**Background**

People who are away from a room want to see and hear what goes on in it: a pet, a child's door, a noise at night. They need a small two-wheeled robot that carries a wireless camera through the home, steered from a PC. It is a middle-priced home product: cost matters, but it must not feel like a toy. We expect to sell 2,000 a year.

**Goals**

- Drive at 0.8 m/s or more on carpet and hard floors, and turn round in a passage 500 mm wide.
- Cross door sills 12.7 mm high.
- Tow a light wagon that pulls back with up to 3 N.
- Report its travel in steps of 0.5 mm or finer, with no beacons in the home.
- Drive for an hour on a charge, then recharge overnight on its dock without help.
- Let the user aim the camera 80° to each side and 25° up and down. It must stay where it is put.
- Reach the PC and the video receiver from 25 m away indoors.
- Answer a hand clap.
- Survive running into a wall at full speed.

**Constraints**

- At most 450 mm wide, 300 mm long and 210 mm high with the camera in any position.
- At most 5 kg.
- 12 V on board.
- Dock: two pads 160 mm apart, 28 mm above the floor, on a tongue up to 30 mm high that reaches in under the robot's front edge. It gives 14.1 V, limited to 0.8 A.
- Wagon: upright hitch pin, 6 mm in diameter.
- Add-on controllers plug in through a 9-way D-sub.
- The PC's modem works at 900 MHz, the video receiver at 2.45 GHz.
- Indoor use, with dust, carpet fibre and pet hair.

# The design

## What the floor asks of the wheels

I budget 4.1 kg, or 40 N, with three quarters on the wheels (30 N) and the rest on a third support. The wheels are 132 mm across the teeth.

| Case | Working | Torque per wheel |
|---|---|---|
| Steady, with wagon | (3 N wagon + 3.2 N sliding + 1.5 N rolling) × 66 mm / 2 | 0.25 N m |
| Starting at 2 m/s² | 8.2 N more, and 1.4 N of sliding as load shifts to the third support | 0.57 N m |
| Climbing the sill | (30 N × 39 mm + 6.2 N × 53 mm) / 2 | 0.75 N m |

Dropping off the sill sets the strength. If the wheel stops within 2 mm, its 15 N grows by (12.7 + 2) / 2 to about 110 N.

A wheel of 80 mm would meet the sill at 47° and need a grip of 1.07. At 132 mm the angle is 36° and the grip 0.73. Smooth nylon doesn't reach that either, so 27 teeth hook over the edge. The price is a bob of 0.4 mm between standing on one tooth and on two.

## Choosing the layout

| Choice | Taken | Rejected, and why |
|---|---|---|
| Third support | A skid behind the wheels | A castor needs a wheel over 25 mm to climb the sill, and kicks the tail when it reverses. |
| Battery | Sealed lead-acid, 12 V 3.2 Ah | Nickel-metal hydride is lighter but needs its end of charge detected. Lead-acid can float on the dock, and 5 kg leaves room for its 1.35 kg. |
| Wheel mount | Own shaft in two bearings | On the gearbox shaft, the 110 N would land on a spur gearbox made for a few tens of newtons. |
| Drive mount | One steel bracket | Separate bosses in a plastic floor let the two drives creep out of line. |

The battery lies behind the axle. Alone it moves the centre of mass back by 1.35 × 60.5 / 4.1 = 20 mm. I estimate 27 mm in all, at a height of 55 mm. Braking then lifts the skid at 9.81 × 27 / 55 = 4.8 m/s², so the controller ramps at 2 m/s². If the robot still pitches, it lands after about 12° on a rounded heel under the nose, with bumper and charge contacts clear of the floor.

## From motor to tooth

Each wheel has a 12 W gearmotor with a 30:1 reducer. At 3,950 rpm the wheel turns at 132 rpm, which is 0.91 m/s. The drive is rated at 0.3 N m running and 1 N m peak, against 0.25 and 0.75 needed. The Oldham coupling carries 1.6 N m and takes up misalignment.

The load acts 14.8 mm outside the outer bearing, and the bearings are 25 mm apart. The outer one sees 110 × 39.8 / 25 = 175 N. The 8 mm shaft sees 110 × 14.8 / 50 mm³ = 33 MPa there, which is light for C45.

The encoder gives 48 counts a motor turn, so 2π × 66 / 1,440 = 0.29 mm of travel a count. Heading errors still add up. The bumper therefore has a lip with a straight front edge of about 320 mm, with which the robot can square itself against a wall.

## Knocks, sills and the dock

At full speed the robot carries ½ × 4.1 × 0.91² = 1.7 J. Stopped in 3 mm, that is 570 N on average. Twelve ribs in the bumper, in four groups of three, pass it to the chassis wall, which has a gusset behind each. Once a gap of 0.4 to 0.8 mm has closed, each rib bears on about 16 mm², so the stress is 3 MPa.

The belly is 14 mm above the floor. The skid is a 31° cone, so that it can ride up from any side. At 28° the cone would end at 12.2 mm, and its upright rim would catch on a square sill.

The charge contacts are leaf springs that bow 2 mm out of the front wall, below the lip. At rated torque the drives push with 9.1 N, of which sliding and rolling take 4.7 N. The other 4.4 N press both contacts in by about 1.5 mm.

## Aiming the camera

The robot already turns, so motors for pan and tilt would add cost and little view. A ball swivel gives both by hand. A 30 N wave spring presses a cup against the ball, and stops at ±90° and ±30° protect the lead inside the neck. The head needs about 45 g × 60 mm = 27 N mm to hold it. The cup alone gives 0.2 × 30 N × 13 mm = 78 N mm.

The video antenna is a flat patch in a hinged paddle, held by two squeezed O-rings.

## Materials and processes at 2,000 a year

This volume pays for moulds but not for stamping dies, so sheet parts are laser-cut and bent.

| Pieces | Material | Process and what it asks |
|---|---|---|
| Shell, chassis | ABS | Moulded; 3 mm walls, 1.5° draft |
| Bumper | PP | Moulded; takes knocks without cracking |
| Wheels | PA6 | Moulded, gated at the centre to shrink round |
| Hub caps, camera housings, paddle | ABS | Moulded |
| Bearing blocks | PBT-GF30 | Moulded; doesn't swell in damp air |
| Skid, swivel halves | Acetal | Moulded; slides well |
| Swivel cup | PA6 | Moulded; 0.25 mm a side to swell |
| Wheel shafts | Steel C45 | Turned, milled, journals ground |
| Axle bracket | Steel DC01, 2 mm | Laser-cut, bent, zinc-plated |
| Battery strap | Galvanised steel, 1.5 mm | Laser-cut, bent |
| Charge contacts | Phosphor bronze, 0.5 mm | Laser-cut, formed, nickel-plated |
| Camera floor | Aluminium | Laser-cut; spreads the transmitter's 1.2 W |
| Antenna plates | Brass, 0.3 mm | Laser-cut |
| Lens sleeve | PC | Sawn from tube |
| Main board | FR4 | Two layers |
| Antenna spacer, paddle lid; felt washers; battery pads | ABS; felt; foam | Die-cut |

Motors with gearboxes and encoders, bearings, couplings, battery, switch, fuse holder, port, radio, camera module and transmitter are bought.

## Wires

The supply and signal leads run along the chassis floor between guide ribs, then up to keyed plugs on the main board. The charging wire joins the battery ahead of the main switch, so the robot charges while it is off. The camera's lead runs outside, from its base to a plug in the bumper's recess. The head's lead and the antenna's coax have loops, so that they can be plugged in before the camera's floor is closed.

## Building and mending it

1. Build both drives on the bracket and the camera on its own.
2. Fit skid, contacts, switch, fuse holder and port to the chassis, then radio, board and drive.
3. Plug in the leads and strap in the battery.
4. Screw the camera to the shell and close the body from below.
5. Fit the bumper, plug in the camera, then add wheels and caps.

The fuse can be changed from outside. A new battery means taking off the bumper and the shell, which is slow.

## Check against the brief

| Target | Verdict |
|---|---|
| 0.8 m/s | Met on hard floors at 12 V: 0.91 m/s. At the 10.8 V cut-off it is at most 0.82 m/s, so a low battery and carpet are to be tested; a shortfall needs a faster motor. |
| Turn in 500 mm | Met: sweeps about 440 mm |
| Sill of 12.7 mm | To be tested, on square and rounded edges. The drive has the torque, the belly clears, and the skid's cone reaches above the sill: 26 mm × tan 31° − 2.0 mm for the round tip = 13.6 mm. Pushing the skid's 10 N up a square edge takes about 10 N × tan (31° + 18° for sliding) = 11.5 N. That is a grip of about 0.4 at the wheels, or 0.5 if they still stand on a deep sill and tip the skid 7° steeper. It calls for the rubber tread named below, and has to be tested too. |
| Wagon, 3 N and 6 mm pin | Missed on smooth floors; carpet to be tested. The torque suffices, at 0.25 of 0.3 N m. The eye is 6.2 mm, and the pin can pass right through it, between the fuse holder and the D-sub. In the middle, the D-sub would sit 6 mm below the eye and block the pin. Steady towing needs a grip of about 0.3, and starting at 2 m/s² about 0.7, which smooth nylon doesn't reach. The teeth must get a rubber tread, at the price of a second moulding step, and its grip has to be tested against the 0.7. Its shape has to be worked out: a tooth's tip is only 2.5 × 3.6 mm, where the 110 N of a landing would press on the rubber with 12 MPa. |
| Travel steps of 0.5 mm | Met: 0.29 mm |
| One hour's driving | To be tested; 2.4 Ah usable / 1.5 A = 1.6 h |
| Overnight charge | To be tested; at least 4 h at 0.8 A, then a slow tail |
| Camera aim | Missed. It turns 90° to each side, but looks from 51° above level to only 9° below. Turned fully to one side, the head meets a hump of the shell at about 10° above level. Lower humps alone would not do, for a wheel stands behind each. To look over it at 80° to the side and 25° down, the lens would have to be 180 mm up (the wheel's 128 mm there, plus 112 mm to its far edge × tan 25°), and tilting up would lift it past 210 mm. The neck must bend 21° further, which gives 30° up and down, and the camera must sit higher and further forward, to look past the wheel and over the low front of the hump. How far has to be worked out, between the 210 mm limit and the bumper's front edge, which must still reach a wall before the lens does. |
| Camera stays put | Met at rest by the sum above. Landing off the sill multiplies the head's weight by about 110 / 15 = 7, to 190 N mm, which is more than the cup alone holds. The seat must supply the rest, or the spring must be stronger. The ball seats near its equator and wedges, so how stiffly it turns is to be tested. |
| Radio reach, 25 m | To be tested on both links |
| Hand clap | To be tested; the microphone is on the main board, below and just behind a hole in the bumper |
| Wall at full speed | To be tested. A flat hit gives 3 MPa. If the force rises evenly over the 3 mm, its peak is twice the average. All of it on one group of ribs then gives 2 × 570 N / (3 × 16 mm²) = 24 MPa, and PP yields at about 35 MPa. A single rib in each place would see 71 MPa. Buckling comes sooner: a strip 1.25 mm thick and 20 mm long, hinged at both ends, gives way at π² × 1,300 MPa × 1.25² / (12 × 20²) = 4 MPa. The ribs must be thicker or tied together, and their buckling worked out with the support they get. |
| Size | Met: 406 × 255 mm, 188 mm high with the camera tilted fully up |
| 5 kg | Met: 4.1 kg |
| 12 V, D-sub, radio bands | Met: 12 V battery, 9-way port, 900 MHz modem. The 2.4 GHz transmitter must be bought with a channel at 2.45 GHz. |
| Dust, fibre and hair | To be tested; felt washers and a skirt on each wheel guard the bearings |
| Dock | Not shown yet. The contacts are 160 mm apart and 28 mm up, but pressing them in takes a grip of 9.1 / 30 = 0.3, which also depends on the tread. The lip clears the tongue by only 1 mm: the tolerances from wheel to lip must be added up, and the lip raised if they use that up. |
| Middle price | Not costed; parts, moulds and assembly must be priced before release |

The model that follows still has the neck, camera seat, wheel teeth and bumper ribs without these changes. Each of them touches a mould and a target of the brief, so all hold up the release.

design.py (build123d, millimetres) builds the pieces and their assembly, and ends with product, the parts list, where each made piece names the folder of its shop programs. Its other words: bodies: what moves as one, the first standing still; joins: how the copies of a body hold; joints: a tree, each at 0 in the pose drawn; holds_by: the pair that keeps a setting, or hand, or load; stops: copies that meet at the end of a range; couples: gears, screws, belts and cables; rolls: how it runs on the floor; springs: their two ends; cables: drawn only; order: each copy with the way it comes from, and how far; show: about six seconds of the product at work; along: threaded on before the wire is fixed; yearly: how many are made in a year; spec: the ratings, loads, sizes and flows of such a product; turn: leaves its place by turning; drives: what moves each axis; tools: tool points with their payload; unit: two parts of one bought reducer or screw. Part 1 of 3:

FILE: design.py
"""Two-wheeled home camera robot.

Sizes are in the body's frame: X along the axle, the bumper toward -Y, the origin on the floor under the axle. BODY stands it in the room.
"""
from functools import cache
from math import cos, radians, sin, tan

from build123d import *


# Mouldings
WALL = 3
DRAFT = 1.5
LEAN = tan(radians(DRAFT))
GAP = 0.3
BOSS_D, PILOT_D, PILOT_DEPTH, CLEAR_D = 7, 2.3, 9.5, 3.3  # for 2.9 mm thread-forming screws
LEAD_IN = 0.4

# Wheels
TEETH, WHEEL_R, RIM_R, CAP_R = 27, 66, 54, 42
TOOTH_T, TIP_W = 3.6, 2.5
AXLE_Z = (WHEEL_R - TOOTH_T / 2) * cos(radians(180 / TEETH)) + TOOTH_T / 2  # it stands on two teeth
WHEEL_X, WHEEL_W, TOOTH_W, WHEEL_WALL = 186, 11.5, 10.5, 2.5  # inner face; widths from there
OVER_CAPS = 406
RIM_IN = 1.5  # rim and teeth stand back from the inner face, clear of the bumper
DOME_R, BUMP_R, BUMP_AT = 17, 7, 29
BUMPS = [(47, 3), (109, 2)]  # angle from the top, height
PRY_NOTCH, PRY_ANGLE = (5, 6), 120  # for a screwdriver, beside a snap leg
CAP_T, CAP_SEAT = 1.8, 9.2
LEG_R, LEG_T, LEG_W, BARB, BARB_Z = 33, 1.1, 9, 0.8, -0.75  # three snap legs, ramped both ways, that still catch once the nylon wheel has swollen
HUB_R, LABYRINTH_R, LABYRINTH_H, WHEEL_SCREW_HOLE, HUB_PRESS = 7.5, 12.5, 3, 6.6, 0.08

# Body
PARTING, FLOOR, BELLY_R = 44, 14, 2  # the belly clears a door sill of 12.7 mm
HEEL_Y, HEEL_R, RAMP = -74, 12, 26  # the nose is a skid: it lands on its heel and rides up its ramp
HALF_WIDTH, VALLEY_HALF, NOSE_Y, NOSE_R = 182, 61, -85, 24
ARC_CENTRE, CREST_R, SHOULDER_R = (61, -80), 211, 19
PANEL_X, PANEL_DEPTH = (90, 157), 3
HUMP_BACK = ((41, 125), (46, PARTING))
VALLEY_Z, VALLEY_FRONT, VALLEY_R = 84, -40, 150
DECK = [(-70, 79, 0), (-27, VALLEY_Z, 50), (85, VALLEY_Z, 45), (121, 130, 15), (144, 98, 0)]
VALLEY_BLEND, SEAM_Y, SEAM_W, SEAM_Z = 3, 71, 0.8, 84.2
VENTS, VENT_PITCH, VENT_W, VENT_Y, VENT_Z = 7, 8, 2, 124, 104  # behind the tail's crest, to vent the battery
TAIL_Y, TAIL_EDGE = 131, 12
TAIL = [(114, 20, 0), (110, 68, 60), (75, TAIL_Y, 38)]
LEDGE_Y, LEDGE_Z, LEDGE_R = 88, 56, 10
TUB = [(HALF_WIDTH, NOSE_Y, NOSE_R), (HALF_WIDTH, LEDGE_Y, LEDGE_R), (TAIL[1][0] + (TAIL[2][0] - TAIL[1][0]) * (LEDGE_Y - TAIL[1][1]) / (TAIL_Y - TAIL[1][1]), LEDGE_Y, 0), TAIL[2]]
TONGUE_H, TONGUE_IN = 2, 1.6

# Bumper: rows of height, half width, front, corner radius
BUMPER_WALL = 2.5
LIP_Z, LIP_T = 31, 4
CHEEK = [(LIP_Z, 186, -110, 30), (47, 185.5, -106, 30), (61, 185, -98, 29), (82, 184.5, -80, 26)]
BUMPER_TOP = [(58, 80, 10), (75, 73.5, 15), (173, 73.5, 15), (190, 65, 0)]
LIP = [(171, -113, 30), (203, -89, 6), (199, -79, 4), (176, -74, 0)]
ARCH = [(-76, 20, 0), (-71, 43, 25), (-52, 56, 20), (-47, 57, 0), (-46, 90, 0)]
SCOOP_FLOOR = ((-105, 49), (-60, 58))
SCOOP = [(44, [(0, -68), (55, -83), (70, -101), (98, -114)]), (84, [(0, -39), (58, -51), (65, -71), (88, -81)])]
SLOT_TIP, PLUG_AT, SLOT_D = -82, (0, -60), 9
SOUND_HOLE_AT, SOUND_HOLE_D = (23, -75), 8
FAN_FRONT, FAN_BACK, FAN_DEPTH = [(-47, -71), (-29, -80), (-9, -85)], [(-16, -63), (-32, -66)], 0.6  # sunk field in the scoop's floor

# Camera
CAMERA_AT = (0, 13, VALLEY_Z)
BASE_R, BASE_H, SKIN = 34, 21, 2
WELL_X = 24
FLOOR_R, FLOOR_SCREW_R, FLOOR_SCREW_ANGLE, FLOOR_SCREW_HOLE = BASE_R - SKIN - 0.3, 25, 30, 2.5
FLOOR_SCREWS = [(side * FLOOR_SCREW_R * cos(radians(FLOOR_SCREW_ANGLE)), side * FLOOR_SCREW_R * sin(radians(FLOOR_SCREW_ANGLE))) for side in (1, -1)]
CHANNEL_W, CHANNEL_L, CHANNEL_ANGLE = 5, 22, 150  # way for the head's lead in the floor
MIC_AT, LEAD_ANGLE, LEAD_Z = (-13, -13), -77, 4.2
CAPSULE_AT = (-12, -20)
BALL_R, BALL_Z, COLLAR_H = 13, 18, 1
GATE_FLAT = BALL_R - 0.3  # at the back of the ball, keeps the gate's scar off the seat
PAN, TILT = 90, 30  # each way
CUP_R, CUP_Z, CUP_TOP, CUP_PLAY, GUIDE_T = 14, 2.6, 10.4, 0.25, 1.6  # sprung cup under the ball, a piston in the base's sleeve with room to swell
SPRING_BORE, SPRING_D, SPRING_TOP = 19, 24.8, 7
KEY_W, KEY_ANGLE, KEY_PLAY, KEY_DEPTHS, KEY_HOLE = 6, 25, 0.3, (13.5, 8), (3.2, 4.8)  # the cup's key; its hole passes the lead's plug
STOP_W, STOP_R, STOP_TOP = 5, 16.5, 5.5  # the cup's stop lug
SWIVEL_SCREW_Y, SWIVEL_SEAT, SWIVEL_SPIGOT_D = 6.5, 2, 4.2  # two screws through the ball, under the base's collar
NECK_R, NECK_LEAN, NECK_RISE, NECK_BEND, NECK_RUN, NECK_RIBS = 5.5, 16, 15, 20, 15, 6
HEAD_PITCH = 21
SPIGOT_D, SPIGOT_FLATS, SPIGOT_L, SEAT_T, BOWED_CLIP_H = 8, 7, 5.8, 3, 1
HEAD_R, HEAD_SEAM, HEAD_L, NOSE_RING_R, NOSE_RING_L = 21, 17.5, 21, 15, 24.5
SLEEVE_D, SLEEVE_WALL, SLEEVE_FROM, SLEEVE_TO = 22, 1.5, 22, 45
MODULE_Z, MODULE_T, MODULE_SIZE, MODULE_HOLE, LENS_D, LENS_TO = 9, 1.2, 26, 9.5, 14, 37  # only the lens shows
HINGE_Y, HINGE_Z, KNUCKLE_R, KNUCKLE_W, LUG_R, LUG_T, HINGE_GAP, HINGE_BORE = 28, 26.7, 4.1, 10, 3.5, 2.4, 0.25, 3.2
HINGE_RING_R, HINGE_CORD, RING_SEAT = 2.5, 1.5, 0.95  # friction O-rings 3.5 x 1.5, captive in the knuckle and squeezed 20%: 45 N mm
PADDLE_W, PADDLE_FROM, PADDLE_TO, PADDLE_T, PADDLE_R, PADDLE_SLOPE = 53, 4.4, 56, 5, 6, 49
PADDLE_SWING = (-7 - PADDLE_SLOPE, 148 - PADDLE_SLOPE)  # from lying on the tail to leaning on the neck
PADDLE_MID = (PADDLE_FROM + PADDLE_TO) / 2
PADDLE_WALL, LID_T, LID_INSET, COAX_X, COAX_Y = 1.3, 1, 1.55, 13.5, 25
PATCH_SIZE, PATCH_T, PATCH_R, PATCH_HOLE = 35, 0.3, 1, 3.2  # half a wave at 2.45 GHz in ABS
SPACER_T, GROUND_SIZE, FEED_W, FEED_DEPTH = 2, 45, 3, 11  # 50 ohm on the centre line
TRANSMITTER, TRANSMITTER_Y = (30, 11, 7), 22
HEAD_SOCKET, HEAD_SOCKET_DEPTH, HEAD_PLUG, COAX_SOCKET_X = (-8, 0), 4.2, (4, 2.8, 5), 8  # on the transmitter: JST SH and U.FL

# Drives, measured along the axle from the middle plane
MOTOR_X, SHEET_T, BEND_R = 114, 2, 2
BLOCK_X = MOTOR_X + SHEET_T
GEARBOX_D, GEARBOX_L, MOTOR_D, MOTOR_L, OFFSET, RATIO = 37, 24, 34, 64, 7, 30  # 37 mm gearmotor face: 6 mm shaft, M3 on a 31 mm circle
CAN_L = MOTOR_L - GEARBOX_L
MOTOR_BOSS_D, MOTOR_SHAFT_D, MOTOR_SHAFT_L, MOTOR_PCD = 12, 6, 20, 31
MOTOR_HOLES = [(-OFFSET + MOTOR_PCD / 2 * cos(radians(a)), MOTOR_PCD / 2 * sin(radians(a))) for a in (60, 180, 300)]
TIE_Y, TIE_SEAT = 12.5, 8  # screws that hold the gearbox on the motor
ENCODER_HOLE, ENCODER_R, ENCODER_L = 9.5, 16, 13
COUPLING_X, COUPLING_D, COUPLING_PART_L, TENON = 123.5, 20, 7.5, (5, 3)  # Oldham coupling: two hubs and a disc, all of one length
SET_SCREWS_X = (COUPLING_X + 0.5 * COUPLING_PART_L, COUPLING_X + 2.5 * COUPLING_PART_L)
BEARING_D, BEARING_W, BEARINGS_X = 16, 5, (153, 178)  # 688 bearings, 8 x 16 x 5
SEAT_D, JOURNAL_D, SEAT_FLOAT = BEARING_D + 0.1, 8.005, 0.1  # the outer rings slip in and are bonded, which takes up the moulding's scatter; journals k5
SPACER_L = BEARINGS_X[1] - BEARINGS_X[0] - BEARING_W
NOSE_PLAY = 1.5
BLOCK_END, BLOCK_NOSE_R, BLOCK_FOOT_R, BLOCK_FOOT_T, BLOCK_SCREW_R, BLOCK_PIN_Y = 183.5, 11, 39, 3, 33, 9
SHAFT_X, SHAFT_D, STUB_END, STUB_D, STUB_FLATS, STUB_FROM = COUPLING_X + 2 * COUPLING_PART_L, 8, 195, 10, 8, 185
SHAFT_END, NIPPLE_D, RELIEF_D, HUB_SEAT_D = WHEEL_X + WHEEL_W, 6.5, 7.8, 7.97  # the wheel's washer is drawn up on the nipple, not on the nylon
SHAFT_FLAT, SHAFT_FLAT_L, GROOVE_D, GROOVE_W, TAP_DEPTH, DRILL_DEPTH = 0.5, 9, 6, 0.75, 8.5, 11.5
COLLAR_X = BEARINGS_X[1] + BEARING_W
GROOVE_X = BEARINGS_X[0] - GROOVE_W - 0.1
FELT_D, FELT_BORE, FELT_T = 21, 10.2, 2.5  # the hub squeezes it by a fifth
WEB_Y, BRACKET_Z, WEB_TOP, CHEEK_TOP, CHEEK_FRONT = 21, 21, 78, 106, -34
GUSSET_X, GUSSET_R, NOTCH_R = (70, 104), 20, 1  # under the humps the web rises to the cheeks' top, and backs the blocks' upper feet
FOOT_END, FOOT_BACK, FOOT_X, FOOT_HOLES_Y, CLINCH_HOLE = 138, 6, 130, (-26, -2), 5.4
STANDOFF_D, STANDOFF_PLAY, STANDOFF_SLOT = 7.1, 0.2, 1  # clinched into the feet: dowels in the chassis, and the seats of the screws' washers
CABLE_X, ARCH_W = 96, 18

# Chassis fittings
INSIDE_Z = FLOOR + WALL
SHELL_SCREWS = [(side * x, y, z) for x, y, z in ((122, -64, 68), (165, 70, PARTING), (47, 113, 97)) for side in (1, -1)]
BUMPER_SCREWS = [(side * x, -92) for x in (104, 152) for side in (1, -1)]
BRACKET_SCREWS = [(side * FOOT_X, y) for y in FOOT_HOLES_Y for side in (1, -1)]
SADDLE_HALF = 16
CRASH_RIBS = [side * (x + dx) for x in (67, 122) for dx in (-5, 0, 5) for side in (1, -1)]  # where the bumper bears on the chassis, in threes for a hit at one spot
BATTERY, BATTERY_Y, TERMINAL_AT = (134, 67, 61), 60.5, (25, 22)  # sealed lead-acid block with 4.8 mm blades
BATTERY_Z = INSIDE_Z - 0.6
STRAP_Y, STRAP_W, STRAP_T, STRAP_HALF, STRAP_Z, STRAP_HOLE_X, STRAP_HOLE, STRAP_END = BATTERY_Y, 20, 1.5, 71, 27, 80, 3.6, 86
PAD, PAD_X, PAD_R, PAD_SQUEEZE = (24, 20, 2), 54, 2, 0.6
STRAP_TOP = BATTERY_Z + BATTERY[2] + PAD[2] - PAD_SQUEEZE
SKID_Y, SKID_R, SKID_TIP_R, SKID_RAMP, SKID_WALL = 102, 26, 12, 31, 2.5  # the cone ends above a door sill, just under the belly
CONTACT_X, CONTACT_Y, CONTACT_Z, CONTACT_W, CONTACT_T, CONTACT_R, BLADE_W = 80, -52, 42, 8, 0.5, 1.5, 4.8
DETENT_D, DETENT_AT = 1.4, 3.8  # hole of a DIN 46244 blade, from its tip
CONTACT_PATH = [(12, 14), (12, 0), (-28, 0), (-28, -7), (-35.5, -15), (-30.5, -19)]  # y, z of its outer face, from the screw
CONTACT_WINDOW = (22, 35.5)  # heights in the front wall
PANEL_Z, SWITCH_X, PORT_X, FUSE_X = 30.5, -33, 25, -12  # the middle is left free for the wagon's pin
GUARD_HALF, GUARD_Y, HITCH_Y, HITCH_D = 48, 142, 135.5, 6.2  # guard over switch, port and fuse, with an eye for the wagon's 6 mm pin
SWITCH_HOLE, PORT_HOLE, PORT_PITCH, FUSE_HOLE = (19.2, 12.9), (19.6, 11.4), 25, 12.3  # rocker cut-out; D-sub 9; 5 x 20 fuse holder
BOARD, BOARD_R, BOARD_AT = (120, 80, 1.6), 3, (0, -28, 24)
BOARD_HOLES = [(side * x, y) for x, y in ((55, -35), (33, 35)) for side in (1, -1)]  # the rear pair between the encoders
BOARD_RESTS = [(0, -24), (52, 2), (-52, 2)]
RADIO_AT, RADIO_HOLE_X = (130, 62, 24), 20
# Sockets on the main board: kind, x, y
SOCKETS = {"J1": ("VH3", -43.5, -33), "J2": ("VH", 42, -33), "J3": ("VH", 52, -8), "J4": ("VH", -52, -8),
           "J5": ("XH4", 22, 33), "J6": ("XH4", -22, 33), "J7": ("XH6", 48, 10), "J8": ("XH6", -48, 10)}
SOCKET_SIZE = {"VH": (8, 8.5, 9.5), "VH3": (12, 8.5, 9.5), "XH4": (12.5, 6, 7), "XH6": (17.5, 6, 7)}
RECEPTACLE_L = 15
JACK_H, JACK_PITCH, JACK_HOLE, PLUG_L = 12, 4, 1.6, 28
VH_PITCH, VH_ROW, VH_HOLE, VH_WAYS = 3.96, 0.55, 1.7, {"VH": 2, "VH3": 3}  # JST VH pins


def mirrored(half):
    """A whole outline from its +x half."""
    return half + [(-x, *rest) for x, *rest in reversed(half)]


def outline(corners, inset=0.0, plane=Plane.XY):
    """A counter-clockwise polygon of (u, v, corner radius), drawn smaller by inset."""
    moved = []
    for before, here, after in zip(corners[-1:] + corners[:-1], corners, corners[1:] + corners[:1]):
        a, b = (Vector(*here[:2]) - Vector(*before[:2])).normalized(), (Vector(*after[:2]) - Vector(*here[:2])).normalized()
        inward = Vector(-a.Y - b.Y, a.X + b.X) / (1 + a.dot(b))
        convex = 1 if a.cross(b).Z > 0 else -1
        moved.append((Vector(*here[:2]) + inward * inset, max(here[2] - convex * inset, 0.3) if here[2] else 0))
    with BuildSketch(plane) as sketch:
        Polygon(*[at for at, _ in moved], align=None)
        for at, radius in moved:
            if radius:
                fillet(sketch.vertices().sort_by_distance(at)[0], radius)
    return sketch.sketch


def drafted(corners, z0, z1, inset=0.0, widest=None, lean=LEAN):
    """The outline as a prism that narrows away from the height at which it is widest."""
    widest = z0 if widest is None else widest
    with BuildPart() as prism:
        loft([outline(corners, inset + lean * abs(z - widest), Plane.XY.offset(z)) for z in (z0, z1)], ruled=True)
    return prism.part


def rectangle(x0, x1, y0, y1, r=0):
    return [(x0, y0, r), (x1, y0, r), (x1, y1, r), (x0, y1, r)]


def turned(profile):
    """A solid of revolution about Z from (r, z) or (r, z, corner radius)."""
    with BuildPart() as solid:
        revolve(outline([(*p, 0)[:3] for p in profile], plane=Plane.XZ), Axis.Z)
    return solid.part


def post(x, y, z0, z1, d, lean=LEAN / 2):
    """A drafted round post, d across at its free end z1."""
    root = d / 2 + lean * abs(z1 - z0)
    return turned([(0, z0), (root, z0), (d / 2, z1), (0, z1)]).moved(Pos(x, y))


UP = (Align.CENTER, Align.CENTER, Align.MIN)
DOWN = (Align.CENTER, Align.CENTER, Align.MAX)
FLIP = Rot(180, 0, 0)


# ---------------------------------------------------------------- body


def rim(solid, above):
    """The edges round those faces that lie wholly above that height."""
    top = [e for f in solid.faces() if f.bounding_box().min.Z > above for e in f.edges()]
    return [e for e in top if sum(e.is_same(other) for other in top) == 1]


def hump(inset):
    x0, x1 = VALLEY_HALF, HALF_WIDTH
    (top_y, top_z), (foot_y, foot_z) = HUMP_BACK
    slope = (foot_y - top_y) / (top_z - foot_z)
    axis = Axis((0, *ARC_CENTRE), (1, 0, 0))
    with BuildPart() as solid:
        add(drafted(rectangle(x0, x1, NOSE_Y - 15, 70), 0, 140, inset - LEAN * PARTING))
        with Locations((0, *ARC_CENTRE)):
            Cylinder(CREST_R - inset, OVER_CAPS, rotation=(0, 90, 0), mode=Mode.INTERSECT)
        crest = solid.faces().filter_by(GeomType.CYLINDER).sort_by(SortBy.AREA)[-1]
        fillet(crest.edges().sort_by(SortBy.LENGTH)[-2:], SHOULDER_R - inset)
        back = Plane((0, top_y - inset, top_z), x_dir=(1, 0, 0), z_dir=(0, 1, slope))
        split(bisect_by=back, keep=Keep.BOTTOM)
        rear = solid.faces().sort_by(Axis.Y)[-1]
        fillet(rear.edges().sort_by(Axis.Z)[1:], 5 - inset)
        # sunk panel
        floor, side = CREST_R - PANEL_DEPTH + ARC_CENTRE[1], PANEL_DEPTH / 2
        panel = [(PANEL_X[0], floor, 0), (PANEL_X[1], floor, 0), (PANEL_X[1] + 3 * side, floor + 3 * PANEL_DEPTH, 0), (PANEL_X[0] - 3 * side, floor + 3 * PANEL_DEPTH, 0)]
        start = outline(panel, -inset, Plane.XZ.offset(-ARC_CENTRE[0]))
        revolve(start, axis, 60, mode=Mode.SUBTRACT)
        # round noses
        nose = [(x0 - GAP, NOSE_Y, NOSE_R), (x1 + GAP, NOSE_Y, NOSE_R), (x1 + GAP, 80, 0), (x0 - GAP, 80, 0)]
        add(drafted(nose, PARTING, 140, inset), mode=Mode.INTERSECT)
    return solid.part


def deck(inset):
    """All that lies under the valley's floor and the tail's scoop."""
    with BuildPart() as solid:
        side = [(DECK[0][0], 0, 0), (DECK[-1][0], 0, 0), *reversed(DECK)]
        extrude(outline(side, inset, Plane.YZ), HALF_WIDTH, both=True)
    return solid.part


def tail(inset):
    with BuildPart() as solid:
        add(drafted(mirrored(TAIL), PARTING, 140, inset))
        add(deck(inset), mode=Mode.INTERSECT)
        fillet([e for e in rim(solid, PARTING + 5) if e.center().Y > TAIL[0][1] + 8], TAIL_EDGE - inset)
    return solid.part


def valley(inset):
    with BuildPart() as solid:
        with Locations((0, -15, PARTING)):
            Box(2 * (VALLEY_HALF + 14), 100, 60, align=UP)
        add(deck(inset), mode=Mode.INTERSECT)
        with Locations((0, VALLEY_FRONT - VALLEY_R, PARTING)):
            Cone(VALLEY_R + inset, VALLEY_R + inset + 60 * LEAN, 60, align=UP, rotation=(0, 0, -90), mode=Mode.SUBTRACT)
    return solid.part


def ledge(inset):
    with BuildPart() as solid:
        plan = mirrored([(HALF_WIDTH, 25, 0), (HALF_WIDTH, LEDGE_Y, LEDGE_R)])
        add(drafted(plan, PARTING, LEDGE_Z - inset, inset))
        fillet(solid.faces().sort_by(Axis.Z)[-1].edges().sort_by(Axis.Y)[1:], 5 - inset)
    return solid.part


@cache
def shell_form(inset=0.0):
    """The upper body as one solid, smaller all round by inset."""
    with BuildPart() as solid:
        add(hump(inset))
        mirror(about=Plane.YZ)
        add([valley(inset), tail(inset), ledge(inset)])
        if not inset:  # blend the humps into the valley
            feet = [e for e in solid.edges() if (box := e.bounding_box()).size.X < 0.5 and abs(abs(box.center().X) - VALLEY_HALF - 1) < 0.5 and VALLEY_Z - 4 < box.min.Z and box.max.Z < VALLEY_Z + 0.1]
            fillet(feet, VALLEY_BLEND)
    return solid.part


def belly(inset):
    """All that lies above the underside and the nose's ramp."""
    front, back = NOSE_Y - 10, TAIL_Y + 10
    side = [(front, FLOOR + (HEEL_Y - front) * tan(radians(RAMP)), 0), (HEEL_Y, FLOOR, HEEL_R), (back, FLOOR, 0), (back, 2 * PARTING, 0), (front, 2 * PARTING, 0)]
    with BuildPart() as solid:
        extrude(outline(side, inset, Plane.YZ), OVER_CAPS / 2, both=True)
    return solid.part


@cache
def tub_form(inset=0.0):
    with BuildPart() as solid:
        add(drafted(mirrored(TUB), FLOOR - 1, PARTING, inset, widest=PARTING))
        add(belly(inset), mode=Mode.INTERSECT)
        under = [e for f in solid.faces() if f.normal_at().Z < -0.5 for e in f.edges()]
        fillet([e for e in under if sum(e.is_same(other) for other in under) == 1], max(BELLY_R - inset, 1))
    return solid.part


def cheek_form(inset):
    rows = [(z, half - inset, front + inset * steep, r - inset) for (z, half, front, r), steep in zip(CHEEK, (1, 1.1, 1.2, 1.3))]
    with BuildPart() as solid:
        loft([outline(mirrored([(half, front, r), (half, -25 + inset, 0)]), plane=Plane.XY.offset(z)) for z, half, front, r in rows])
        top = mirrored([(BUMPER_TOP[-1][0] + 10, 0, 0), *reversed(BUMPER_TOP)])
        extrude(outline(top, inset, Plane.XZ), 130, mode=Mode.INTERSECT)
        if not inset:
            fillet([e for e in rim(solid, 60) if e.center().Y < -26], 2)
    return solid.part


def scoop_form(grow):
    """The hollow between the bumper's cheeks."""
    sections = []
    for z, (back, corner, flank, mouth) in SCOOP:
        back, corner = (0, back[1] + 1.25 * grow), (corner[0] + grow, corner[1] + grow)
        flank, mouth = (flank[0] + 0.9 * grow, flank[1] + 0.7 * grow), (mouth[0] + 0.4 * grow, mouth[1] + 1.2 * grow)
        other = lambda p: (-p[0], p[1])
        with BuildSketch(Plane.XY.offset(z)) as section:
            with BuildLine():
                ThreePointArc(corner, back, other(corner))
                ThreePointArc(other(corner), other(flank), other(mouth))
                Polyline(other(mouth), (-mouth[0], -130), (mouth[0], -130), mouth)
                ThreePointArc(mouth, flank, corner)
            make_face()
        sections.append(section.sketch)
    (y0, z0), (y1, z1) = SCOOP_FLOOR
    with BuildPart() as solid:
        loft(sections, ruled=True)
        split(bisect_by=Plane((0, y0, z0 - grow), x_dir=(1, 0, 0), z_dir=(0, z0 - z1, y1 - y0)), keep=Keep.TOP)
        if not grow:
            fillet([e for e in solid.edges() if e.bounding_box().min.Y > -125 and e.bounding_box().min.Z < 70], 2.5)
    return solid.part


def fan_field():
    (y0, z0), (y1, z1) = SCOOP_FLOOR
    with BuildPart() as field:
        with BuildSketch(Plane.XY.offset(z0)):
            with BuildLine():
                ThreePointArc(*FAN_FRONT)
                Line(FAN_FRONT[-1], FAN_BACK[0])
                ThreePointArc(*FAN_BACK, FAN_FRONT[0])
            make_face()
        extrude(amount=z1 - z0 + 1, dir=(0, 0, 1))
        split(bisect_by=Plane((0, y0, z0 - FAN_DEPTH), x_dir=(1, 0, 0), z_dir=(0, z0 - z1, y1 - y0)), keep=Keep.TOP)
    return field.part


@cache
def bumper_form(inset=0.0):
    with BuildPart() as solid:
        add(cheek_form(inset))
        scoop = scoop_form(inset)
        add(scoop, mode=Mode.SUBTRACT)
        if not inset:  # round the scoop's brim
            hollow = [e for f in solid.faces() if scoop.distance_to(f.position_at(0.5, 0.5)) < 0.01 and all(scoop.distance_to(v) < 0.01 for v in f.vertices()) for e in f.edges()]
            fillet([e for e in hollow if sum(e.is_same(other) for other in hollow) == 1], 1.9)
            add(fan_field(), mode=Mode.SUBTRACT)
    return solid.part


def wheel_arch():
    with BuildPart() as solid:
        extrude(outline([(0, ARCH[0][1], 0), (0, ARCH[-1][1], 0), *reversed(ARCH)], plane=Plane.YZ.offset(HALF_WIDTH - 12)), 80, dir=(1, 0, 0))
        mirror(about=Plane.YZ)
    return solid.part


def axle_opening(grow):
    """Where the chassis' saddle rises into the shell's side."""
    half = SADDLE_HALF + grow
    return outline([(-half - 2, PARTING, 0), (half + 2, PARTING, 0), (half, AXLE_Z + grow, 0), (-half, AXLE_Z + grow, 0)], plane=Plane.YZ.offset(HALF_WIDTH - 6))


def axle_notches():
    with BuildPart() as notches:
        extrude(axle_opening(0.2), 50, dir=(1, 0, 0))
        with BuildSketch(Plane.YZ.offset(HALF_WIDTH - 6)):
            with Locations((0, AXLE_Z)):
                Circle(BLOCK_NOSE_R + NOSE_PLAY)
        extrude(amount=50)
        mirror(about=Plane.YZ)
    return notches.part


def hanging_boss(x, y, z, height):
    """A screw boss with its mouth at z, cored up to the wall that it hangs from."""
    mouth, taper = PILOT_D / 2 + 0.05, height * LEAN / 2.5
    section = [(mouth + LEAD_IN, 0), (BOSS_D / 2, 0), (BOSS_D / 2 + taper, height), (mouth - taper, height), (mouth, LEAD_IN)]
    return turned(section).moved(Pos(x, y, z))


def rebate():
    """Room for the chassis' tongue."""
    return drafted(mirrored(TUB), PARTING, PARTING + TONGUE_H + 0.2, TONGUE_IN - 0.2)


def shell_fittings():
    """Screw bosses and ribs under the shell."""
    with BuildPart() as fittings:
        add([hanging_boss(*at, 30) for at in SHELL_SCREWS])
        for side in (1, -1):
            add(post(side * WELL_X, CAMERA_AT[1], VALLEY_Z, VALLEY_Z - 10, BOSS_D))
            low, x = CREST_R + ARC_CENTRE[1] - 12, side * 144
            rib = [(x - 0.7, low, 0), (x + 0.7, low, 0), (x + 1.1, low + 12, 0), (x - 1.1, low + 12, 0)]
            revolve(outline(rib, plane=Plane.XZ.offset(-ARC_CENTRE[0])), Axis((0, *ARC_CENTRE), (1, 0, 0)), 48)
    return fittings.part


def vents():
    return [drafted(rectangle(x - VENT_W / 2, x + VENT_W / 2, VENT_Y, TAIL_Y + 5), VENT_Z, VENT_Z + 20, lean=-LEAN) for x in ((k - (VENTS - 1) / 2) * VENT_PITCH for k in range(VENTS))]


@cache
def make_shell():
    with BuildPart() as room:
        add([shell_form(WALL), rebate()])
        add(shell_fittings(), mode=Mode.SUBTRACT)
    with BuildPart() as shell:
        add(shell_form())
        add(room.part, mode=Mode.SUBTRACT)
        add([axle_notches(), *vents()], mode=Mode.SUBTRACT)
        with Locations((0, SEAM_Y, SEAM_Z)):  # seam where the tail begins
            Box(2 * HALF_WIDTH, SEAM_W, 2, align=UP, mode=Mode.SUBTRACT)
        with Locations(CAMERA_AT):
            with Locations((WELL_X, 0), (-WELL_X, 0)):
                Cylinder(PILOT_D / 2, 11, align=DOWN, mode=Mode.SUBTRACT)
            with Locations(*FLOOR_SCREWS):  # the heads of the camera's floor screws locate it
                Cylinder(2.25, WALL + 1, align=DOWN, mode=Mode.SUBTRACT)
    return shell.part


# Hollow posts of the chassis, open from below: x, y, top, recess, hole
TOWERS = [(x, y, z, 7, CLEAR_D) for x, y, z in SHELL_SCREWS] + [(x, y, BRACKET_Z, 13.5, STANDOFF_D + STANDOFF_PLAY) for x, y in BRACKET_SCREWS]
TOWER_WALL = 2.4


def towers(inset):
    return [post(x, y, FLOOR + 1 - inset / 2, top - inset * WALL / TOWER_WALL, recess + 2 * (TOWER_WALL - inset), lean=0.016) for x, y, top, recess, _ in TOWERS]


def rear_wall():
    """The outside of the tail's end wall, where switch, port and fuse sit."""
    return Plane((0, TAIL_Y - LEAN * (PARTING - PANEL_Z), PANEL_Z), x_dir=(1, 0, 0), z_dir=(0, 1, -LEAN))


def rear_windows():
    with BuildPart() as windows:
        with BuildSketch(rear_wall()):
            with Locations((SWITCH_X, 0)):
                Rectangle(*SWITCH_HOLE)
            with Locations((FUSE_X, 0)):
                Circle(FUSE_HOLE / 2)
            with Locations((PORT_X, 0)):
                RectangleRounded(*PORT_HOLE, 2)
                with GridLocations(PORT_PITCH, 0, 2, 1):
                    Circle(1.6)
        extrude(amount=-WALL)
    return windows.part


def contact_windows():
    low, high = CONTACT_WINDOW
    with BuildPart() as windows:
        with BuildSketch(Plane.XZ.offset(-NOSE_Y + 1)):
            with Locations((CONTACT_X, (low + high) / 2), (-CONTACT_X, (low + high) / 2)):
                Rectangle(CONTACT_W + 2 * GAP, high - low)
        extrude(amount=-WALL - 2)
    return windows.part


def contact_cores(grow=0.0):
    """The contacts' tall bosses are hollow from below."""
    return [post(side * CONTACT_X, CONTACT_Y, FLOOR - 1, CONTACT_Z - PILOT_DEPTH - 2 + grow, BOSS_D / 2 + 2 * grow) for side in (1, -1)]


def rear_guard():
    """A ledge on two ribs that takes knocks in reverse."""
    root = TAIL_Y - 2
    side = [(root, FLOOR + BELLY_R, 0), (GUARD_Y - 2, FLOOR + BELLY_R + 6, 4), (GUARD_Y - 1, PARTING - 1, 0), (root, PARTING - 1, 0)]
    with BuildPart() as guard:
        extrude(outline(side, plane=Plane.YZ), GUARD_HALF, dir=(1, 0, 0))
        add(drafted(rectangle(GUARD_HALF - 3.4, GUARD_HALF - 0.6, root - 1, GUARD_Y), FLOOR, PARTING, widest=PARTING, lean=0.012), mode=Mode.INTERSECT)
        mirror(about=Plane.YZ)
        add(drafted(mirrored([(GUARD_HALF, root, 0), (GUARD_HALF, GUARD_Y, 1.5)]), PARTING - WALL, PARTING, widest=PARTING))
        with Locations((0, HITCH_Y, PARTING)):
            Cylinder(HITCH_D / 2, WALL, align=DOWN, mode=Mode.SUBTRACT)
    return guard.part


def rib(x0, x1, y0, y1, top):
    return drafted(rectangle(x0, x1, y0, y1), INSIDE_Z - 1, top, lean=0.012)


def floor_bosses():
    """x, y and top of the bosses on the chassis' floor."""
    board = [(BOARD_AT[0] + x, BOARD_AT[1] + y, BOARD_AT[2]) for x, y in BOARD_HOLES]
    radio = [(RADIO_AT[0] + side * RADIO_HOLE_X, *RADIO_AT[1:]) for side in (1, -1)]
    return board, radio, [(side * STRAP_HOLE_X, STRAP_Y, STRAP_Z) for side in (1, -1)]


@cache
def make_chassis():
    pocket_x, pocket_y = BATTERY[0] / 2 + 1, BATTERY[1] / 2 + 1
    with BuildPart() as tongue:
        add(drafted(mirrored(TUB), PARTING, PARTING + TONGUE_H, TONGUE_IN))
        add(drafted(mirrored(TUB), PARTING, PARTING + TONGUE_H, WALL, lean=-LEAN), mode=Mode.SUBTRACT)
    with BuildPart() as saddles:
        extrude(axle_opening(0), 10, dir=(1, 0, 0))
        add(drafted(rectangle(HALF_WIDTH - WALL, HALF_WIDTH, -30, 30), PARTING, AXLE_Z + 1, lean=0.016), mode=Mode.INTERSECT)
        with Locations((HALF_WIDTH, 0, AXLE_Z)):
            Cylinder(BLOCK_NOSE_R + NOSE_PLAY, 20, rotation=(0, 90, 0), mode=Mode.SUBTRACT)
        mirror(about=Plane.YZ)
    with BuildPart() as chassis:
        add(tub_form())
        for x, y in BUMPER_SCREWS:  # lugs for the bumper
            add(drafted([(x - 6, y - 6, 5), (x + 6, y - 6, 5), (x + 9, NOSE_Y + 2, 0), (x - 9, NOSE_Y + 2, 0)], PARTING - WALL, PARTING, widest=PARTING))
            add(turned([(BOSS_D / 2 + 0.2, PARTING), (5.2, PARTING), (5.1, PARTING + 1.5), (BOSS_D / 2 + 0.5, PARTING + 1.5)]).moved(Pos(x, y)))
        add(rear_guard())
        add(tub_form(WALL), mode=Mode.SUBTRACT)
        with Locations((0, BATTERY_Y, BATTERY_Z)):
            Box(2 * pocket_x - 0.6, 2 * pocket_y - 0.6, 1, align=UP, mode=Mode.SUBTRACT)
        add([tongue.part, saddles.part, *towers(0)])
        # battery pocket, floor ribs and cable guides
        ribs = [rib(-pocket_x + 8, pocket_x - 8, y - 1, y + 1, INSIDE_Z + 10) for y in (BATTERY_Y - pocket_y - 1, BATTERY_Y + pocket_y + 1)]
        for side in (1, -1):
            span = lambda a, b: sorted((side * a, side * b))
            ribs += [rib(*span(pocket_x, pocket_x + 2), BATTERY_Y - 26, BATTERY_Y + 26, INSIDE_Z + 8)]
            ribs += [rib(*span(x, x + 2), NOSE_Y + 2.5, LEDGE_Y - 2.5, INSIDE_Z + 6) & belly(1) for x in (154,)]
            ribs += [rib(*span(FOOT_X + 7.5, HALF_WIDTH - 2.5), y - 1, y + 1, BRACKET_Z - 0.5) for y in FOOT_HOLES_Y]
            ribs += [rib(*span(CABLE_X + dx - 1, CABLE_X + dx + 1), y - 5, y + 5, INSIDE_Z + 9) for dx in (-9, 9) for y in (4, 36)]
        add(ribs)
        for x in CRASH_RIBS:  # gussets behind the front wall
            side = [(NOSE_Y + 2.5, INSIDE_Z - 1, 0), (NOSE_Y + 17, INSIDE_Z - 1, 0), (NOSE_Y + 5, PARTING - 2, 0), (NOSE_Y + 2.5, PARTING - 2, 0)]
            with BuildPart(mode=Mode.PRIVATE) as gusset:
                add(rib(x - 1.1, x + 1.1, NOSE_Y, NOSE_Y + 20, PARTING))
                extrude(outline(side, plane=Plane.YZ.offset(x)), 5, both=True, mode=Mode.INTERSECT)
                add(belly(1), mode=Mode.INTERSECT)
            add(gusset.part)
        add([post(BOARD_AT[0] + x, BOARD_AT[1] + y, INSIDE_Z - 1, BOARD_AT[2], 3.5) for x, y in BOARD_RESTS])
        bosses = sum(floor_bosses(), [(side * CONTACT_X, CONTACT_Y, CONTACT_Z) for side in (1, -1)])
        add([post(x, y, INSIDE_Z - 1, top, BOSS_D) for x, y, top in bosses])
        add([*towers(TOWER_WALL), *contact_cores()], mode=Mode.SUBTRACT)
        for x, y, top in bosses:
            with Locations((x, y, top)):
                Cylinder(PILOT_D / 2, min(top - FLOOR - 1.4, PILOT_DEPTH), align=DOWN, mode=Mode.SUBTRACT)
                Cone(PILOT_D / 2, PILOT_D / 2 + LEAD_IN, LEAD_IN, align=DOWN, mode=Mode.SUBTRACT)
        for x, y, top, _, hole in TOWERS + [(x, y, PARTING, 0, CLEAR_D) for x, y in BUMPER_SCREWS] + [(0, SKID_Y, INSIDE_Z, 0, CLEAR_D)]:
            with Locations((x, y, top)):
                Cylinder(hole / 2, WALL + 0.5, align=DOWN, mode=Mode.SUBTRACT)
        with BuildSketch(Plane.XY.offset(BRACKET_Z)):  # slots for the far foot take up shrinkage
            with Locations(*[(-FOOT_X, y) for y in FOOT_HOLES_Y]):
                SlotCenterToCenter(STANDOFF_SLOT, STANDOFF_D + STANDOFF_PLAY + 0.02)
        extrude(amount=-WALL - 0.5, mode=Mode.SUBTRACT)
        with Locations((0, SKID_Y, FLOOR)):
            Cone(BOSS_D / 2 + 0.3, BOSS_D / 2 + 0.1, 1, align=UP, mode=Mode.SUBTRACT)
        add([rear_windows(), contact_windows()], mode=Mode.SUBTRACT)
    return chassis.part


@cache
def bumper_openings():
    """The tapered slot for the camera's plug, and the sound hole of beeper and clap microphone."""
    with BuildPart() as openings:
        with BuildSketch(Plane.XY.offset(PARTING)):
            with Locations(PLUG_AT):
                Circle(SLOT_D / 2)
            Polygon((0.5, SLOT_TIP), (SLOT_D / 2 - 0.5, PLUG_AT[1]), (0.5 - SLOT_D / 2, PLUG_AT[1]), (-0.5, SLOT_TIP), align=None)
            with Locations(SOUND_HOLE_AT):
                Circle(SOUND_HOLE_D / 2)
        extrude(amount=30)
    return openings.part


@cache
def bumper_room():
    with BuildPart() as room:
        add(bumper_form(BUMPER_WALL))
        add([hanging_boss(x, y, PARTING, 28) for x, y in BUMPER_SCREWS], mode=Mode.SUBTRACT)
        for x in CRASH_RIBS:
            add(drafted(rectangle(x - 0.95, x + 0.95, -120, NOSE_Y - 0.1), LIP_Z, 74, widest=74, lean=0.009), mode=Mode.SUBTRACT)
    return room.part


def bumper_lip():
    """The straight edge that squares the robot against a wall, with an ear before each wheel."""
    with BuildPart() as lip:
        add(drafted(mirrored(LIP), LIP_Z, LIP_Z + LIP_T))
        fillet(lip.faces().sort_by(Axis.Z)[-1].edges().sort_by(Axis.Y)[:-1], 2)
    return lip.part


@cache
def make_bumper():
    with BuildPart() as bumper:
        add([bumper_form(), bumper_lip()])
        add(bumper_room(), mode=Mode.SUBTRACT)
        add(shell_form(-GAP), mode=Mode.SUBTRACT)
        add(wheel_arch(), mode=Mode.SUBTRACT)
        add(bumper_openings(), mode=Mode.SUBTRACT)
    return bumper.part


def skid_form(inset):
    """A shallow cone with a round tip."""
    slope, r = radians(SKID_RAMP), SKID_TIP_R - inset
    flank = (r * sin(slope), SKID_TIP_R - r * cos(slope))
    brim = SKID_R - inset
    with BuildPart() as solid:
        with BuildSketch(Plane.XZ):
            with BuildLine():
                RadiusArc((0, inset), flank, -r)
                if inset:
                    Polyline(flank, (flank[0] + (FLOOR - flank[1]) / tan(slope), FLOOR), (0, FLOOR), (0, inset))
                else:
                    Polyline(flank, (brim, flank[1] + (brim - flank[0]) * tan(slope)), (brim, FLOOR), (0, FLOOR), (0, 0))
            make_face()
        revolve(axis=Axis.Z)
    return solid.part


def make_skid():
    """Third support, under the tail."""
    root, mouth = SKID_WALL - 0.3, PILOT_D / 2 + 0.05
    with BuildPart() as skid:
        add(skid_form(0))
        add(skid_form(SKID_WALL), mode=Mode.SUBTRACT)
        add(turned([(mouth - 0.12, root), (BOSS_D / 2 + 0.12, root), (BOSS_D / 2, FLOOR + 1), (mouth + LEAD_IN, FLOOR + 1), (mouth, FLOOR + 1 - LEAD_IN)]))
    return skid.part


# ---------------------------------------------------------------- wheels and drives (Z points outward along the axle, X up)


def make_wheel():
    w, face = WHEEL_WALL, WHEEL_W
    with BuildPart() as tooth:
        sections = [Plane.XY.offset(z) * Pos(RIM_R - 1.5 + (WHEEL_R - RIM_R + 1.5) / 2, 0) * outline(
            [(-(WHEEL_R - RIM_R + 1.5) / 2, -TOOTH_T / 2, 0), ((WHEEL_R - RIM_R + 1.5) / 2, -TOOTH_T / 2, TOOTH_T / 2 - 0.1),
             ((WHEEL_R - RIM_R + 1.5) / 2, TOOTH_T / 2, TOOTH_T / 2 - 0.1), (-(WHEEL_R - RIM_R + 1.5) / 2, TOOTH_T / 2, 0)], LEAN * (TOOTH_W - z)) for z in (RIM_IN, TOOTH_W)]
        loft(sections, ruled=True)
        split(bisect_by=Plane((RIM_R + 0.5, 0, RIM_IN), x_dir=(0, 1, 0), z_dir=(TIP_W + RIM_IN - TOOTH_W, 0, WHEEL_R - RIM_R - 0.5)), keep=Keep.TOP)
    with BuildPart() as wheel:
        add(turned([(0, -0.5), (HUB_R, -0.5), (HUB_R + 0.1, 0), (LABYRINTH_R, 0), (LABYRINTH_R + 0.1, -LABYRINTH_H), (LABYRINTH_R + 1.5, -LABYRINTH_H), (LABYRINTH_R + 1.6, 0),
                    (CAP_R + 1, 0), (CAP_R + 2, face - w), (RIM_R - w - 0.3, face - w), (RIM_R - w, RIM_IN), (RIM_R - 0.3, RIM_IN), (RIM_R, TOOTH_W), (RIM_R - 0.3, face),
                    (CAP_R + 0.3, face), (CAP_R + 0.1, CAP_SEAT), (CAP_R - 1.3, CAP_SEAT), (CAP_R - 1.7, w), (HUB_R + 0.2, w), (HUB_R, face), (0, face)]))
        with PolarLocations(0, TEETH):
            add(tooth.part)
        with PolarLocations(0, 6, start_angle=30):  # ribs under the cap
            add(drafted(rectangle(HUB_R - 1, CAP_R - 0.5, -0.9, 0.9), w - 0.5, CAP_SEAT - 1.5))
        with PolarLocations(LEG_R + LEG_T / 2 - 0.5, 3):
            Box(LEG_T + 1.3, LEG_W + 0.6, 3 * w, mode=Mode.SUBTRACT)
        with BuildSketch(Plane.XY.offset(-0.5)):  # socket, pressed on the shaft's two flats
            Circle((STUB_D - HUB_PRESS) / 2)
            Rectangle(2 * STUB_D, STUB_FLATS - HUB_PRESS, mode=Mode.INTERSECT)
        extrude(amount=STUB_END - WHEEL_X + 0.5, mode=Mode.SUBTRACT)
        chamfer(wheel.faces().filter_by(Plane.XY).filter_by(lambda f: abs(f.center().Z + 0.5) < 0.01)[0].inner_wires()[0].edges(), LEAD_IN)
        with Locations((0, 0, face)):
            Hole(WHEEL_SCREW_HOLE / 2)
    return wheel.part


def dome(base_r, height, z, wall=0.0):
    """The ball whose cap, base_r in radius, rises by height from z."""
    r = (base_r**2 + height**2) / (2 * height)
    with BuildPart() as ball:
        with Locations((0, 0, z + height - r)):
            Sphere(r - wall)
        split(bisect_by=Plane.XY.offset(CAP_SEAT), keep=Keep.TOP)
    return ball.part


def cap_domes(wall):
    top = CAP_SEAT + CAP_T
    bumps = [dome(BUMP_R, height, top, wall).moved(Rot(0, 0, -angle) * Pos(BUMP_AT)) for angle, height in BUMPS]
    return [dome(DOME_R, OVER_CAPS / 2 - WHEEL_X - top, top, wall), *bumps]


def make_hub_cap():
    top = CAP_SEAT + CAP_T
    with BuildPart() as leg:
        side = [(LEG_R - 0.2, CAP_SEAT + 0.5, 0), (LEG_R, -2.5, 0), (LEG_R + LEG_T - 0.3, -2.5, 0), (LEG_R + LEG_T + BARB, BARB_Z - 0.2, 0), (LEG_R + LEG_T + BARB, BARB_Z, 0),
                (LEG_R + LEG_T, BARB_Z + BARB, 0), (LEG_R + LEG_T, CAP_SEAT + 0.5, 0)]
        extrude(outline(side, plane=Plane.XZ), LEG_W / 2, both=True)
        add(drafted(rectangle(0, CAP_R, -LEG_W / 2 + 0.01, LEG_W / 2 - 0.01), -3, top, widest=top), mode=Mode.INTERSECT)
    with BuildPart() as cap:
        add(turned([(0, CAP_SEAT), (CAP_R - 0.1, CAP_SEAT), (CAP_R - 0.2, top, 0.6), (0, top)]))
        add(cap_domes(0))
        add(cap_domes(CAP_T), mode=Mode.SUBTRACT)
        with PolarLocations(0, 3):
            add(leg.part)
        with PolarLocations(CAP_R, 1, start_angle=PRY_ANGLE):
            Box(*PRY_NOTCH, top + 1, align=UP, mode=Mode.SUBTRACT)
    return cap.part


BLOCK_SEATS = [x - BLOCK_X for x in BEARINGS_X]


def block_room():
    """The bell and the inner bearing's seat."""
    seat, r = BLOCK_SEATS[0], SEAT_D / 2
    shoulder = seat + BEARING_W + SEAT_FLOAT
    return turned([(0, 0), (26.2, 0), (9.6, seat - 4), (r + LEAD_IN, seat - 0.5), (r, seat), (r, shoulder), (7.2, shoulder), (7, BLOCK_SEATS[1] - SEAT_FLOAT), (0, BLOCK_SEATS[1] - SEAT_FLOAT)])


def block_window():
    """Opening for the key and the retaining ring."""
    with BuildPart() as window:
        extrude(outline([(-9, 0, 0), (9, 0, 0), (7.2, BLOCK_SEATS[0] + 0.1, 0), (-7.2, BLOCK_SEATS[0] + 0.1, 0)], plane=Plane.XZ), 60, both=True)
    return window.part


def make_bearing_block():
    end, r, foot = BLOCK_END - BLOCK_X, SEAT_D / 2, BLOCK_FOOT_R
    with BuildPart() as block:
        add(turned([(0, 0), (foot, 0), (foot - 0.1, BLOCK_FOOT_T), (28, BLOCK_FOOT_T, 1), (BLOCK_NOSE_R + 0.3, BLOCK_SEATS[0], 6), (BLOCK_NOSE_R - 0.05, end), (0, end)]))
        add(drafted(rectangle(-50, 50, -14, 14), 0, end), mode=Mode.INTERSECT)
        add([block_room(), block_window()], mode=Mode.SUBTRACT)
        add(turned([(0, BLOCK_SEATS[1] - SEAT_FLOAT), (r, BLOCK_SEATS[1] - SEAT_FLOAT), (r, end - 0.5), (r + LEAD_IN, end), (0, end)]), mode=Mode.SUBTRACT)
        with Locations((BLOCK_SCREW_R, 0, BLOCK_FOOT_T), (-BLOCK_SCREW_R, 0, BLOCK_FOOT_T)):
            Hole(2.25, BLOCK_FOOT_T)
        for side in (1, -1):  # dowels
            add(turned([(0, -SHEET_T), (1.1, -SHEET_T), (1.45, -SHEET_T + 0.5), (1.45, 0), (0, 0)]).moved(Pos(side * BLOCK_SCREW_R, BLOCK_PIN_Y)))
    return block.part


SHAFT_GROOVE, SHAFT_COLLAR, SHAFT_STUB, SHAFT_L = (x - SHAFT_X for x in (GROOVE_X, COLLAR_X, STUB_END, SHAFT_END))
JOURNALS = [(SHAFT_GROOVE + GROOVE_W, BEARINGS_X[0] + BEARING_W - SHAFT_X), (BEARINGS_X[1] - SHAFT_X, SHAFT_COLLAR)]
RELIEF_RAMP = 1


def make_wheel_shaft():
    """Relieved between its journals, so that each bearing is pressed over its own width only."""
    r, seat, relief, stub, nipple = JOURNAL_D / 2, HUB_SEAT_D / 2, RELIEF_D / 2, STUB_D / 2, NIPPLE_D / 2
    (inner_from, inner_to), (outer_from, outer_to) = JOURNALS
    with BuildPart() as shaft:
        add(turned([(0, 0), (seat - LEAD_IN, 0), (seat, LEAD_IN), (seat, SHAFT_GROOVE), (GROOVE_D / 2, SHAFT_GROOVE), (GROOVE_D / 2, inner_from), (r, inner_from), (r, inner_to),
                    (relief, inner_to + RELIEF_RAMP), (relief, outer_from - RELIEF_RAMP), (r, outer_from), (r, outer_to), (stub, outer_to),
                    (stub, SHAFT_STUB - LEAD_IN), (stub - LEAD_IN, SHAFT_STUB), (nipple, SHAFT_STUB), (nipple, SHAFT_L), (2, SHAFT_L), (2, SHAFT_L - TAP_DEPTH),
                    (1.65, SHAFT_L - TAP_DEPTH), (1.65, SHAFT_L - DRILL_DEPTH), (0, SHAFT_L - DRILL_DEPTH - 1)]))
        with Locations((0, SHAFT_D / 2 - SHAFT_FLAT + 2, 0)):
            Box(SHAFT_D, 4, SHAFT_FLAT_L, align=UP, mode=Mode.SUBTRACT)
        with Locations(*[(0, side * (STUB_FLATS / 2 + 2), SHAFT_STUB) for side in (1, -1)]):
            Box(STUB_D, 4, STUB_END - STUB_FROM, align=DOWN, mode=Mode.SUBTRACT)
    return shaft.part

def make_felt_washer():
    with BuildPart() as felt:
        Cylinder(FELT_D / 2, FELT_T, align=UP)
        Hole(FELT_BORE / 2)
    return felt.part


def strip(path, thickness, radius, plane):
    """Section of a bent strip: path is one face, the metal lies to the left of it, radius is inside each bend."""
    ways = [(Vector(*b) - Vector(*a)).normalized() for a, b in zip(path, path[1:])]
    near, far = [], []
    for k, at in enumerate(path):
        a, b = ways[max(k - 1, 0)], ways[min(k, len(ways) - 1)]
        across = Vector(*at) + Vector(-a.Y - b.Y, a.X + b.X) / (1 + a.dot(b)) * thickness
        bent, left = 0 < k < len(ways), a.cross(b).Z > 0
        near.append((*at, bent * (radius + thickness * left)))
        far.append((across.X, across.Y, bent * (radius + thickness * (not left))))
    return outline(near + far[::-1], plane=plane)


def cheek_holes():
    """y, z and diameter of the holes in the bracket's +x cheek."""
    holes = [(0, AXLE_Z, MOTOR_BOSS_D + 0.4)] + [(y, AXLE_Z + up, 3.4) for up, y in MOTOR_HOLES]
    return holes + [(y, AXLE_Z + side * BLOCK_SCREW_R, d) for side in (1, -1) for y, d in ((0, CLINCH_HOLE), (BLOCK_PIN_Y, 3.4), (-BLOCK_PIN_Y, 3.4))]


CHEEK_OUTLINE = [(CHEEK_FRONT, BRACKET_Z), (WEB_Y + SHEET_T, BRACKET_Z), (WEB_Y + SHEET_T, CHEEK_TOP), (-14, CHEEK_TOP), (CHEEK_FRONT, WEB_TOP)]
WEB_DIP = mirrored([(GUSSET_X[0], WEB_TOP, GUSSET_R), (GUSSET_X[1], CHEEK_TOP, 0)])
BEND_ZONE = BEND_R + SHEET_T
WEB_BOTTOM = BRACKET_Z + BEND_ZONE + 1


def make_axle_bracket():
    """A channel that holds both gearmotors in line."""
    with BuildPart() as bracket:
        plan = [(-MOTOR_X, CHEEK_FRONT), (-MOTOR_X, WEB_Y), (MOTOR_X, WEB_Y), (MOTOR_X, CHEEK_FRONT)]
        extrude(strip(plan, SHEET_T, BEND_R, Plane.XY.offset(BRACKET_Z + BEND_ZONE)), CHEEK_TOP, dir=(0, 0, 1))
        extrude(outline([(*p, 0) for p in CHEEK_OUTLINE], plane=Plane.YZ), FOOT_END, both=True, mode=Mode.INTERSECT)
        extrude(outline(WEB_DIP, plane=Plane.XZ), WEB_Y + SHEET_T, dir=(0, 1, 0), mode=Mode.SUBTRACT)
        extrude(outline(rectangle(FOOT_BACK, 2 * WEB_Y, FLOOR, WEB_BOTTOM, NOTCH_R), plane=Plane.YZ), FOOT_END, both=True, mode=Mode.SUBTRACT)
        with Locations((CABLE_X, WEB_Y, WEB_BOTTOM), (-CABLE_X, WEB_Y, WEB_BOTTOM)):
            Cylinder(ARCH_W / 2, 10, rotation=(90, 0, 0), mode=Mode.SUBTRACT)
        for side in (1, -1):
            path = [(side * MOTOR_X, BRACKET_Z + BEND_ZONE + 1), (side * MOTOR_X, BRACKET_Z), (side * FOOT_END, BRACKET_Z)][::side]
            extrude(strip(path, SHEET_T, BEND_R, Plane.XZ.offset(-FOOT_BACK)), FOOT_BACK - CHEEK_FRONT, dir=(0, -1, 0))
        for y, z, d in cheek_holes():
            with Locations((0, y, z)):
                Cylinder(d / 2, 2 * FOOT_END, rotation=(0, 90, 0), mode=Mode.SUBTRACT)
        with Locations(*[(x, y, BRACKET_Z) for x, y in BRACKET_SCREWS]):
            Cylinder(STANDOFF_D / 2, SHEET_T, align=UP, mode=Mode.SUBTRACT)
    return bracket.part


# ---------------------------------------------------------------- supply and board

STRAP_PATH = [(-STRAP_END, STRAP_Z), (-STRAP_HALF, STRAP_Z), (-STRAP_HALF, STRAP_TOP), (STRAP_HALF, STRAP_TOP), (STRAP_HALF, STRAP_Z), (STRAP_END, STRAP_Z)]


def make_battery_strap():
    with BuildPart() as strap:
        extrude(strip(STRAP_PATH, STRAP_T, STRAP_T, Plane.XZ), STRAP_W / 2, both=True)
        with Locations((STRAP_HOLE_X, 0, STRAP_Z), (-STRAP_HOLE_X, 0, STRAP_Z)):
            Cylinder(STRAP_HOLE / 2, STRAP_T, align=UP, mode=Mode.SUBTRACT)
    return strap.part


def make_battery_pad():
    with BuildPart() as pad:
        with BuildSketch():
            RectangleRounded(*PAD[:2], PAD_R)
        extrude(amount=PAD[2])
    return pad.part


BLADE_FROM = CONTACT_PATH[0][0] - 4


def make_charge_contact():
    """A leaf with both ends inside the body. Its bow stands 2 mm out of the front wall; the dock, or a knock, presses it flush with 3 N."""
    with BuildPart() as contact:
        extrude(strip(CONTACT_PATH, CONTACT_T, CONTACT_R, Plane.YZ), CONTACT_W / 2, both=True)
        with Locations(*[(side * (BLADE_W / 2 + 5), BLADE_FROM + 10, 0) for side in (1, -1)]):
            Box(10, 20, 40, mode=Mode.SUBTRACT)
        Cylinder(CLEAR_D / 2, 4, mode=Mode.SUBTRACT)
        with Locations((0, CONTACT_PATH[0][0], CONTACT_PATH[0][1] - DETENT_AT)):
            Cylinder(DETENT_D / 2, 4, rotation=(90, 0, 0), mode=Mode.SUBTRACT)
    return contact.part


def make_main_board():
    with BuildPart() as board:
        with BuildSketch():
            RectangleRounded(*BOARD[:2], BOARD_R)
            with Locations(*BOARD_HOLES):
                Circle(1.6, mode=Mode.SUBTRACT)
            for name, ways in VH_WAYS.items():
                with Locations(*[(x, y + VH_ROW) for kind, x, y in SOCKETS.values() if kind == name]), GridLocations(VH_PITCH, 0, ways, 1):
                    Circle(VH_HOLE / 2, mode=Mode.SUBTRACT)
            with Locations((PLUG_AT[0] - BOARD_AT[0], PLUG_AT[1] - BOARD_AT[1])), GridLocations(JACK_PITCH, 0, 2, 1):
                Circle(JACK_HOLE / 2, mode=Mode.SUBTRACT)
        extrude(amount=BOARD[2])
    return board.part


# ---------------------------------------------------------------- camera


def wells(inset):
    return [post(side * WELL_X, 0, BASE_H - 1 + inset, SKIN + inset * 1.5, 9.4 - 2 * inset, lean=0.016) for side in (1, -1)]


LUG_OUT = KNUCKLE_W / 2 + HINGE_GAP + LUG_T


def hinge_bore():
    with BuildPart() as bore:
        Cylinder(HINGE_BORE / 2, 2 * LUG_OUT, rotation=(0, 90, 0))
    return bore.part


def lead_notch():
    with BuildPart() as notch:
        extrude(outline([(-3.2, 0, 0), (3.2, 0, 0), (3, 6.5, 0), (-3, 6.5, 0)], plane=Plane.YZ.offset(BASE_R - 2.6)).rotate(Axis.Z, LEAD_ANGLE), 40)
    return notch.part


def roof_holes():
    """For the microphone and the coax."""
    with BuildPart() as holes:
        with BuildSketch(Plane.XY.offset(BASE_H - SKIN)):
            with Locations(MIC_AT):
                SlotOverall(8, 3, rotation=75)
            with Locations((COAX_X, COAX_Y)):
                Circle(1.6)
        extrude(amount=SKIN)
    return holes.part


def guide_sleeve():
    """Guides the cup."""
    bore, under = CUP_R + CUP_PLAY, BASE_H - SKIN
    taper = 0.01 * (under - SKIN)
    with BuildPart() as sleeve:
        add(turned([(bore + LEAD_IN, SKIN), (bore + GUIDE_T - taper, SKIN), (bore + GUIDE_T, under), (bore - taper, under), (bore, SKIN + LEAD_IN)]))
        add(drafted(rectangle(-BASE_R, BASE_R, -BASE_R, STOP_W / 2 + 0.05), SKIN, STOP_TOP + 0.4, lean=0.012), mode=Mode.SUBTRACT)
    return sleeve.part
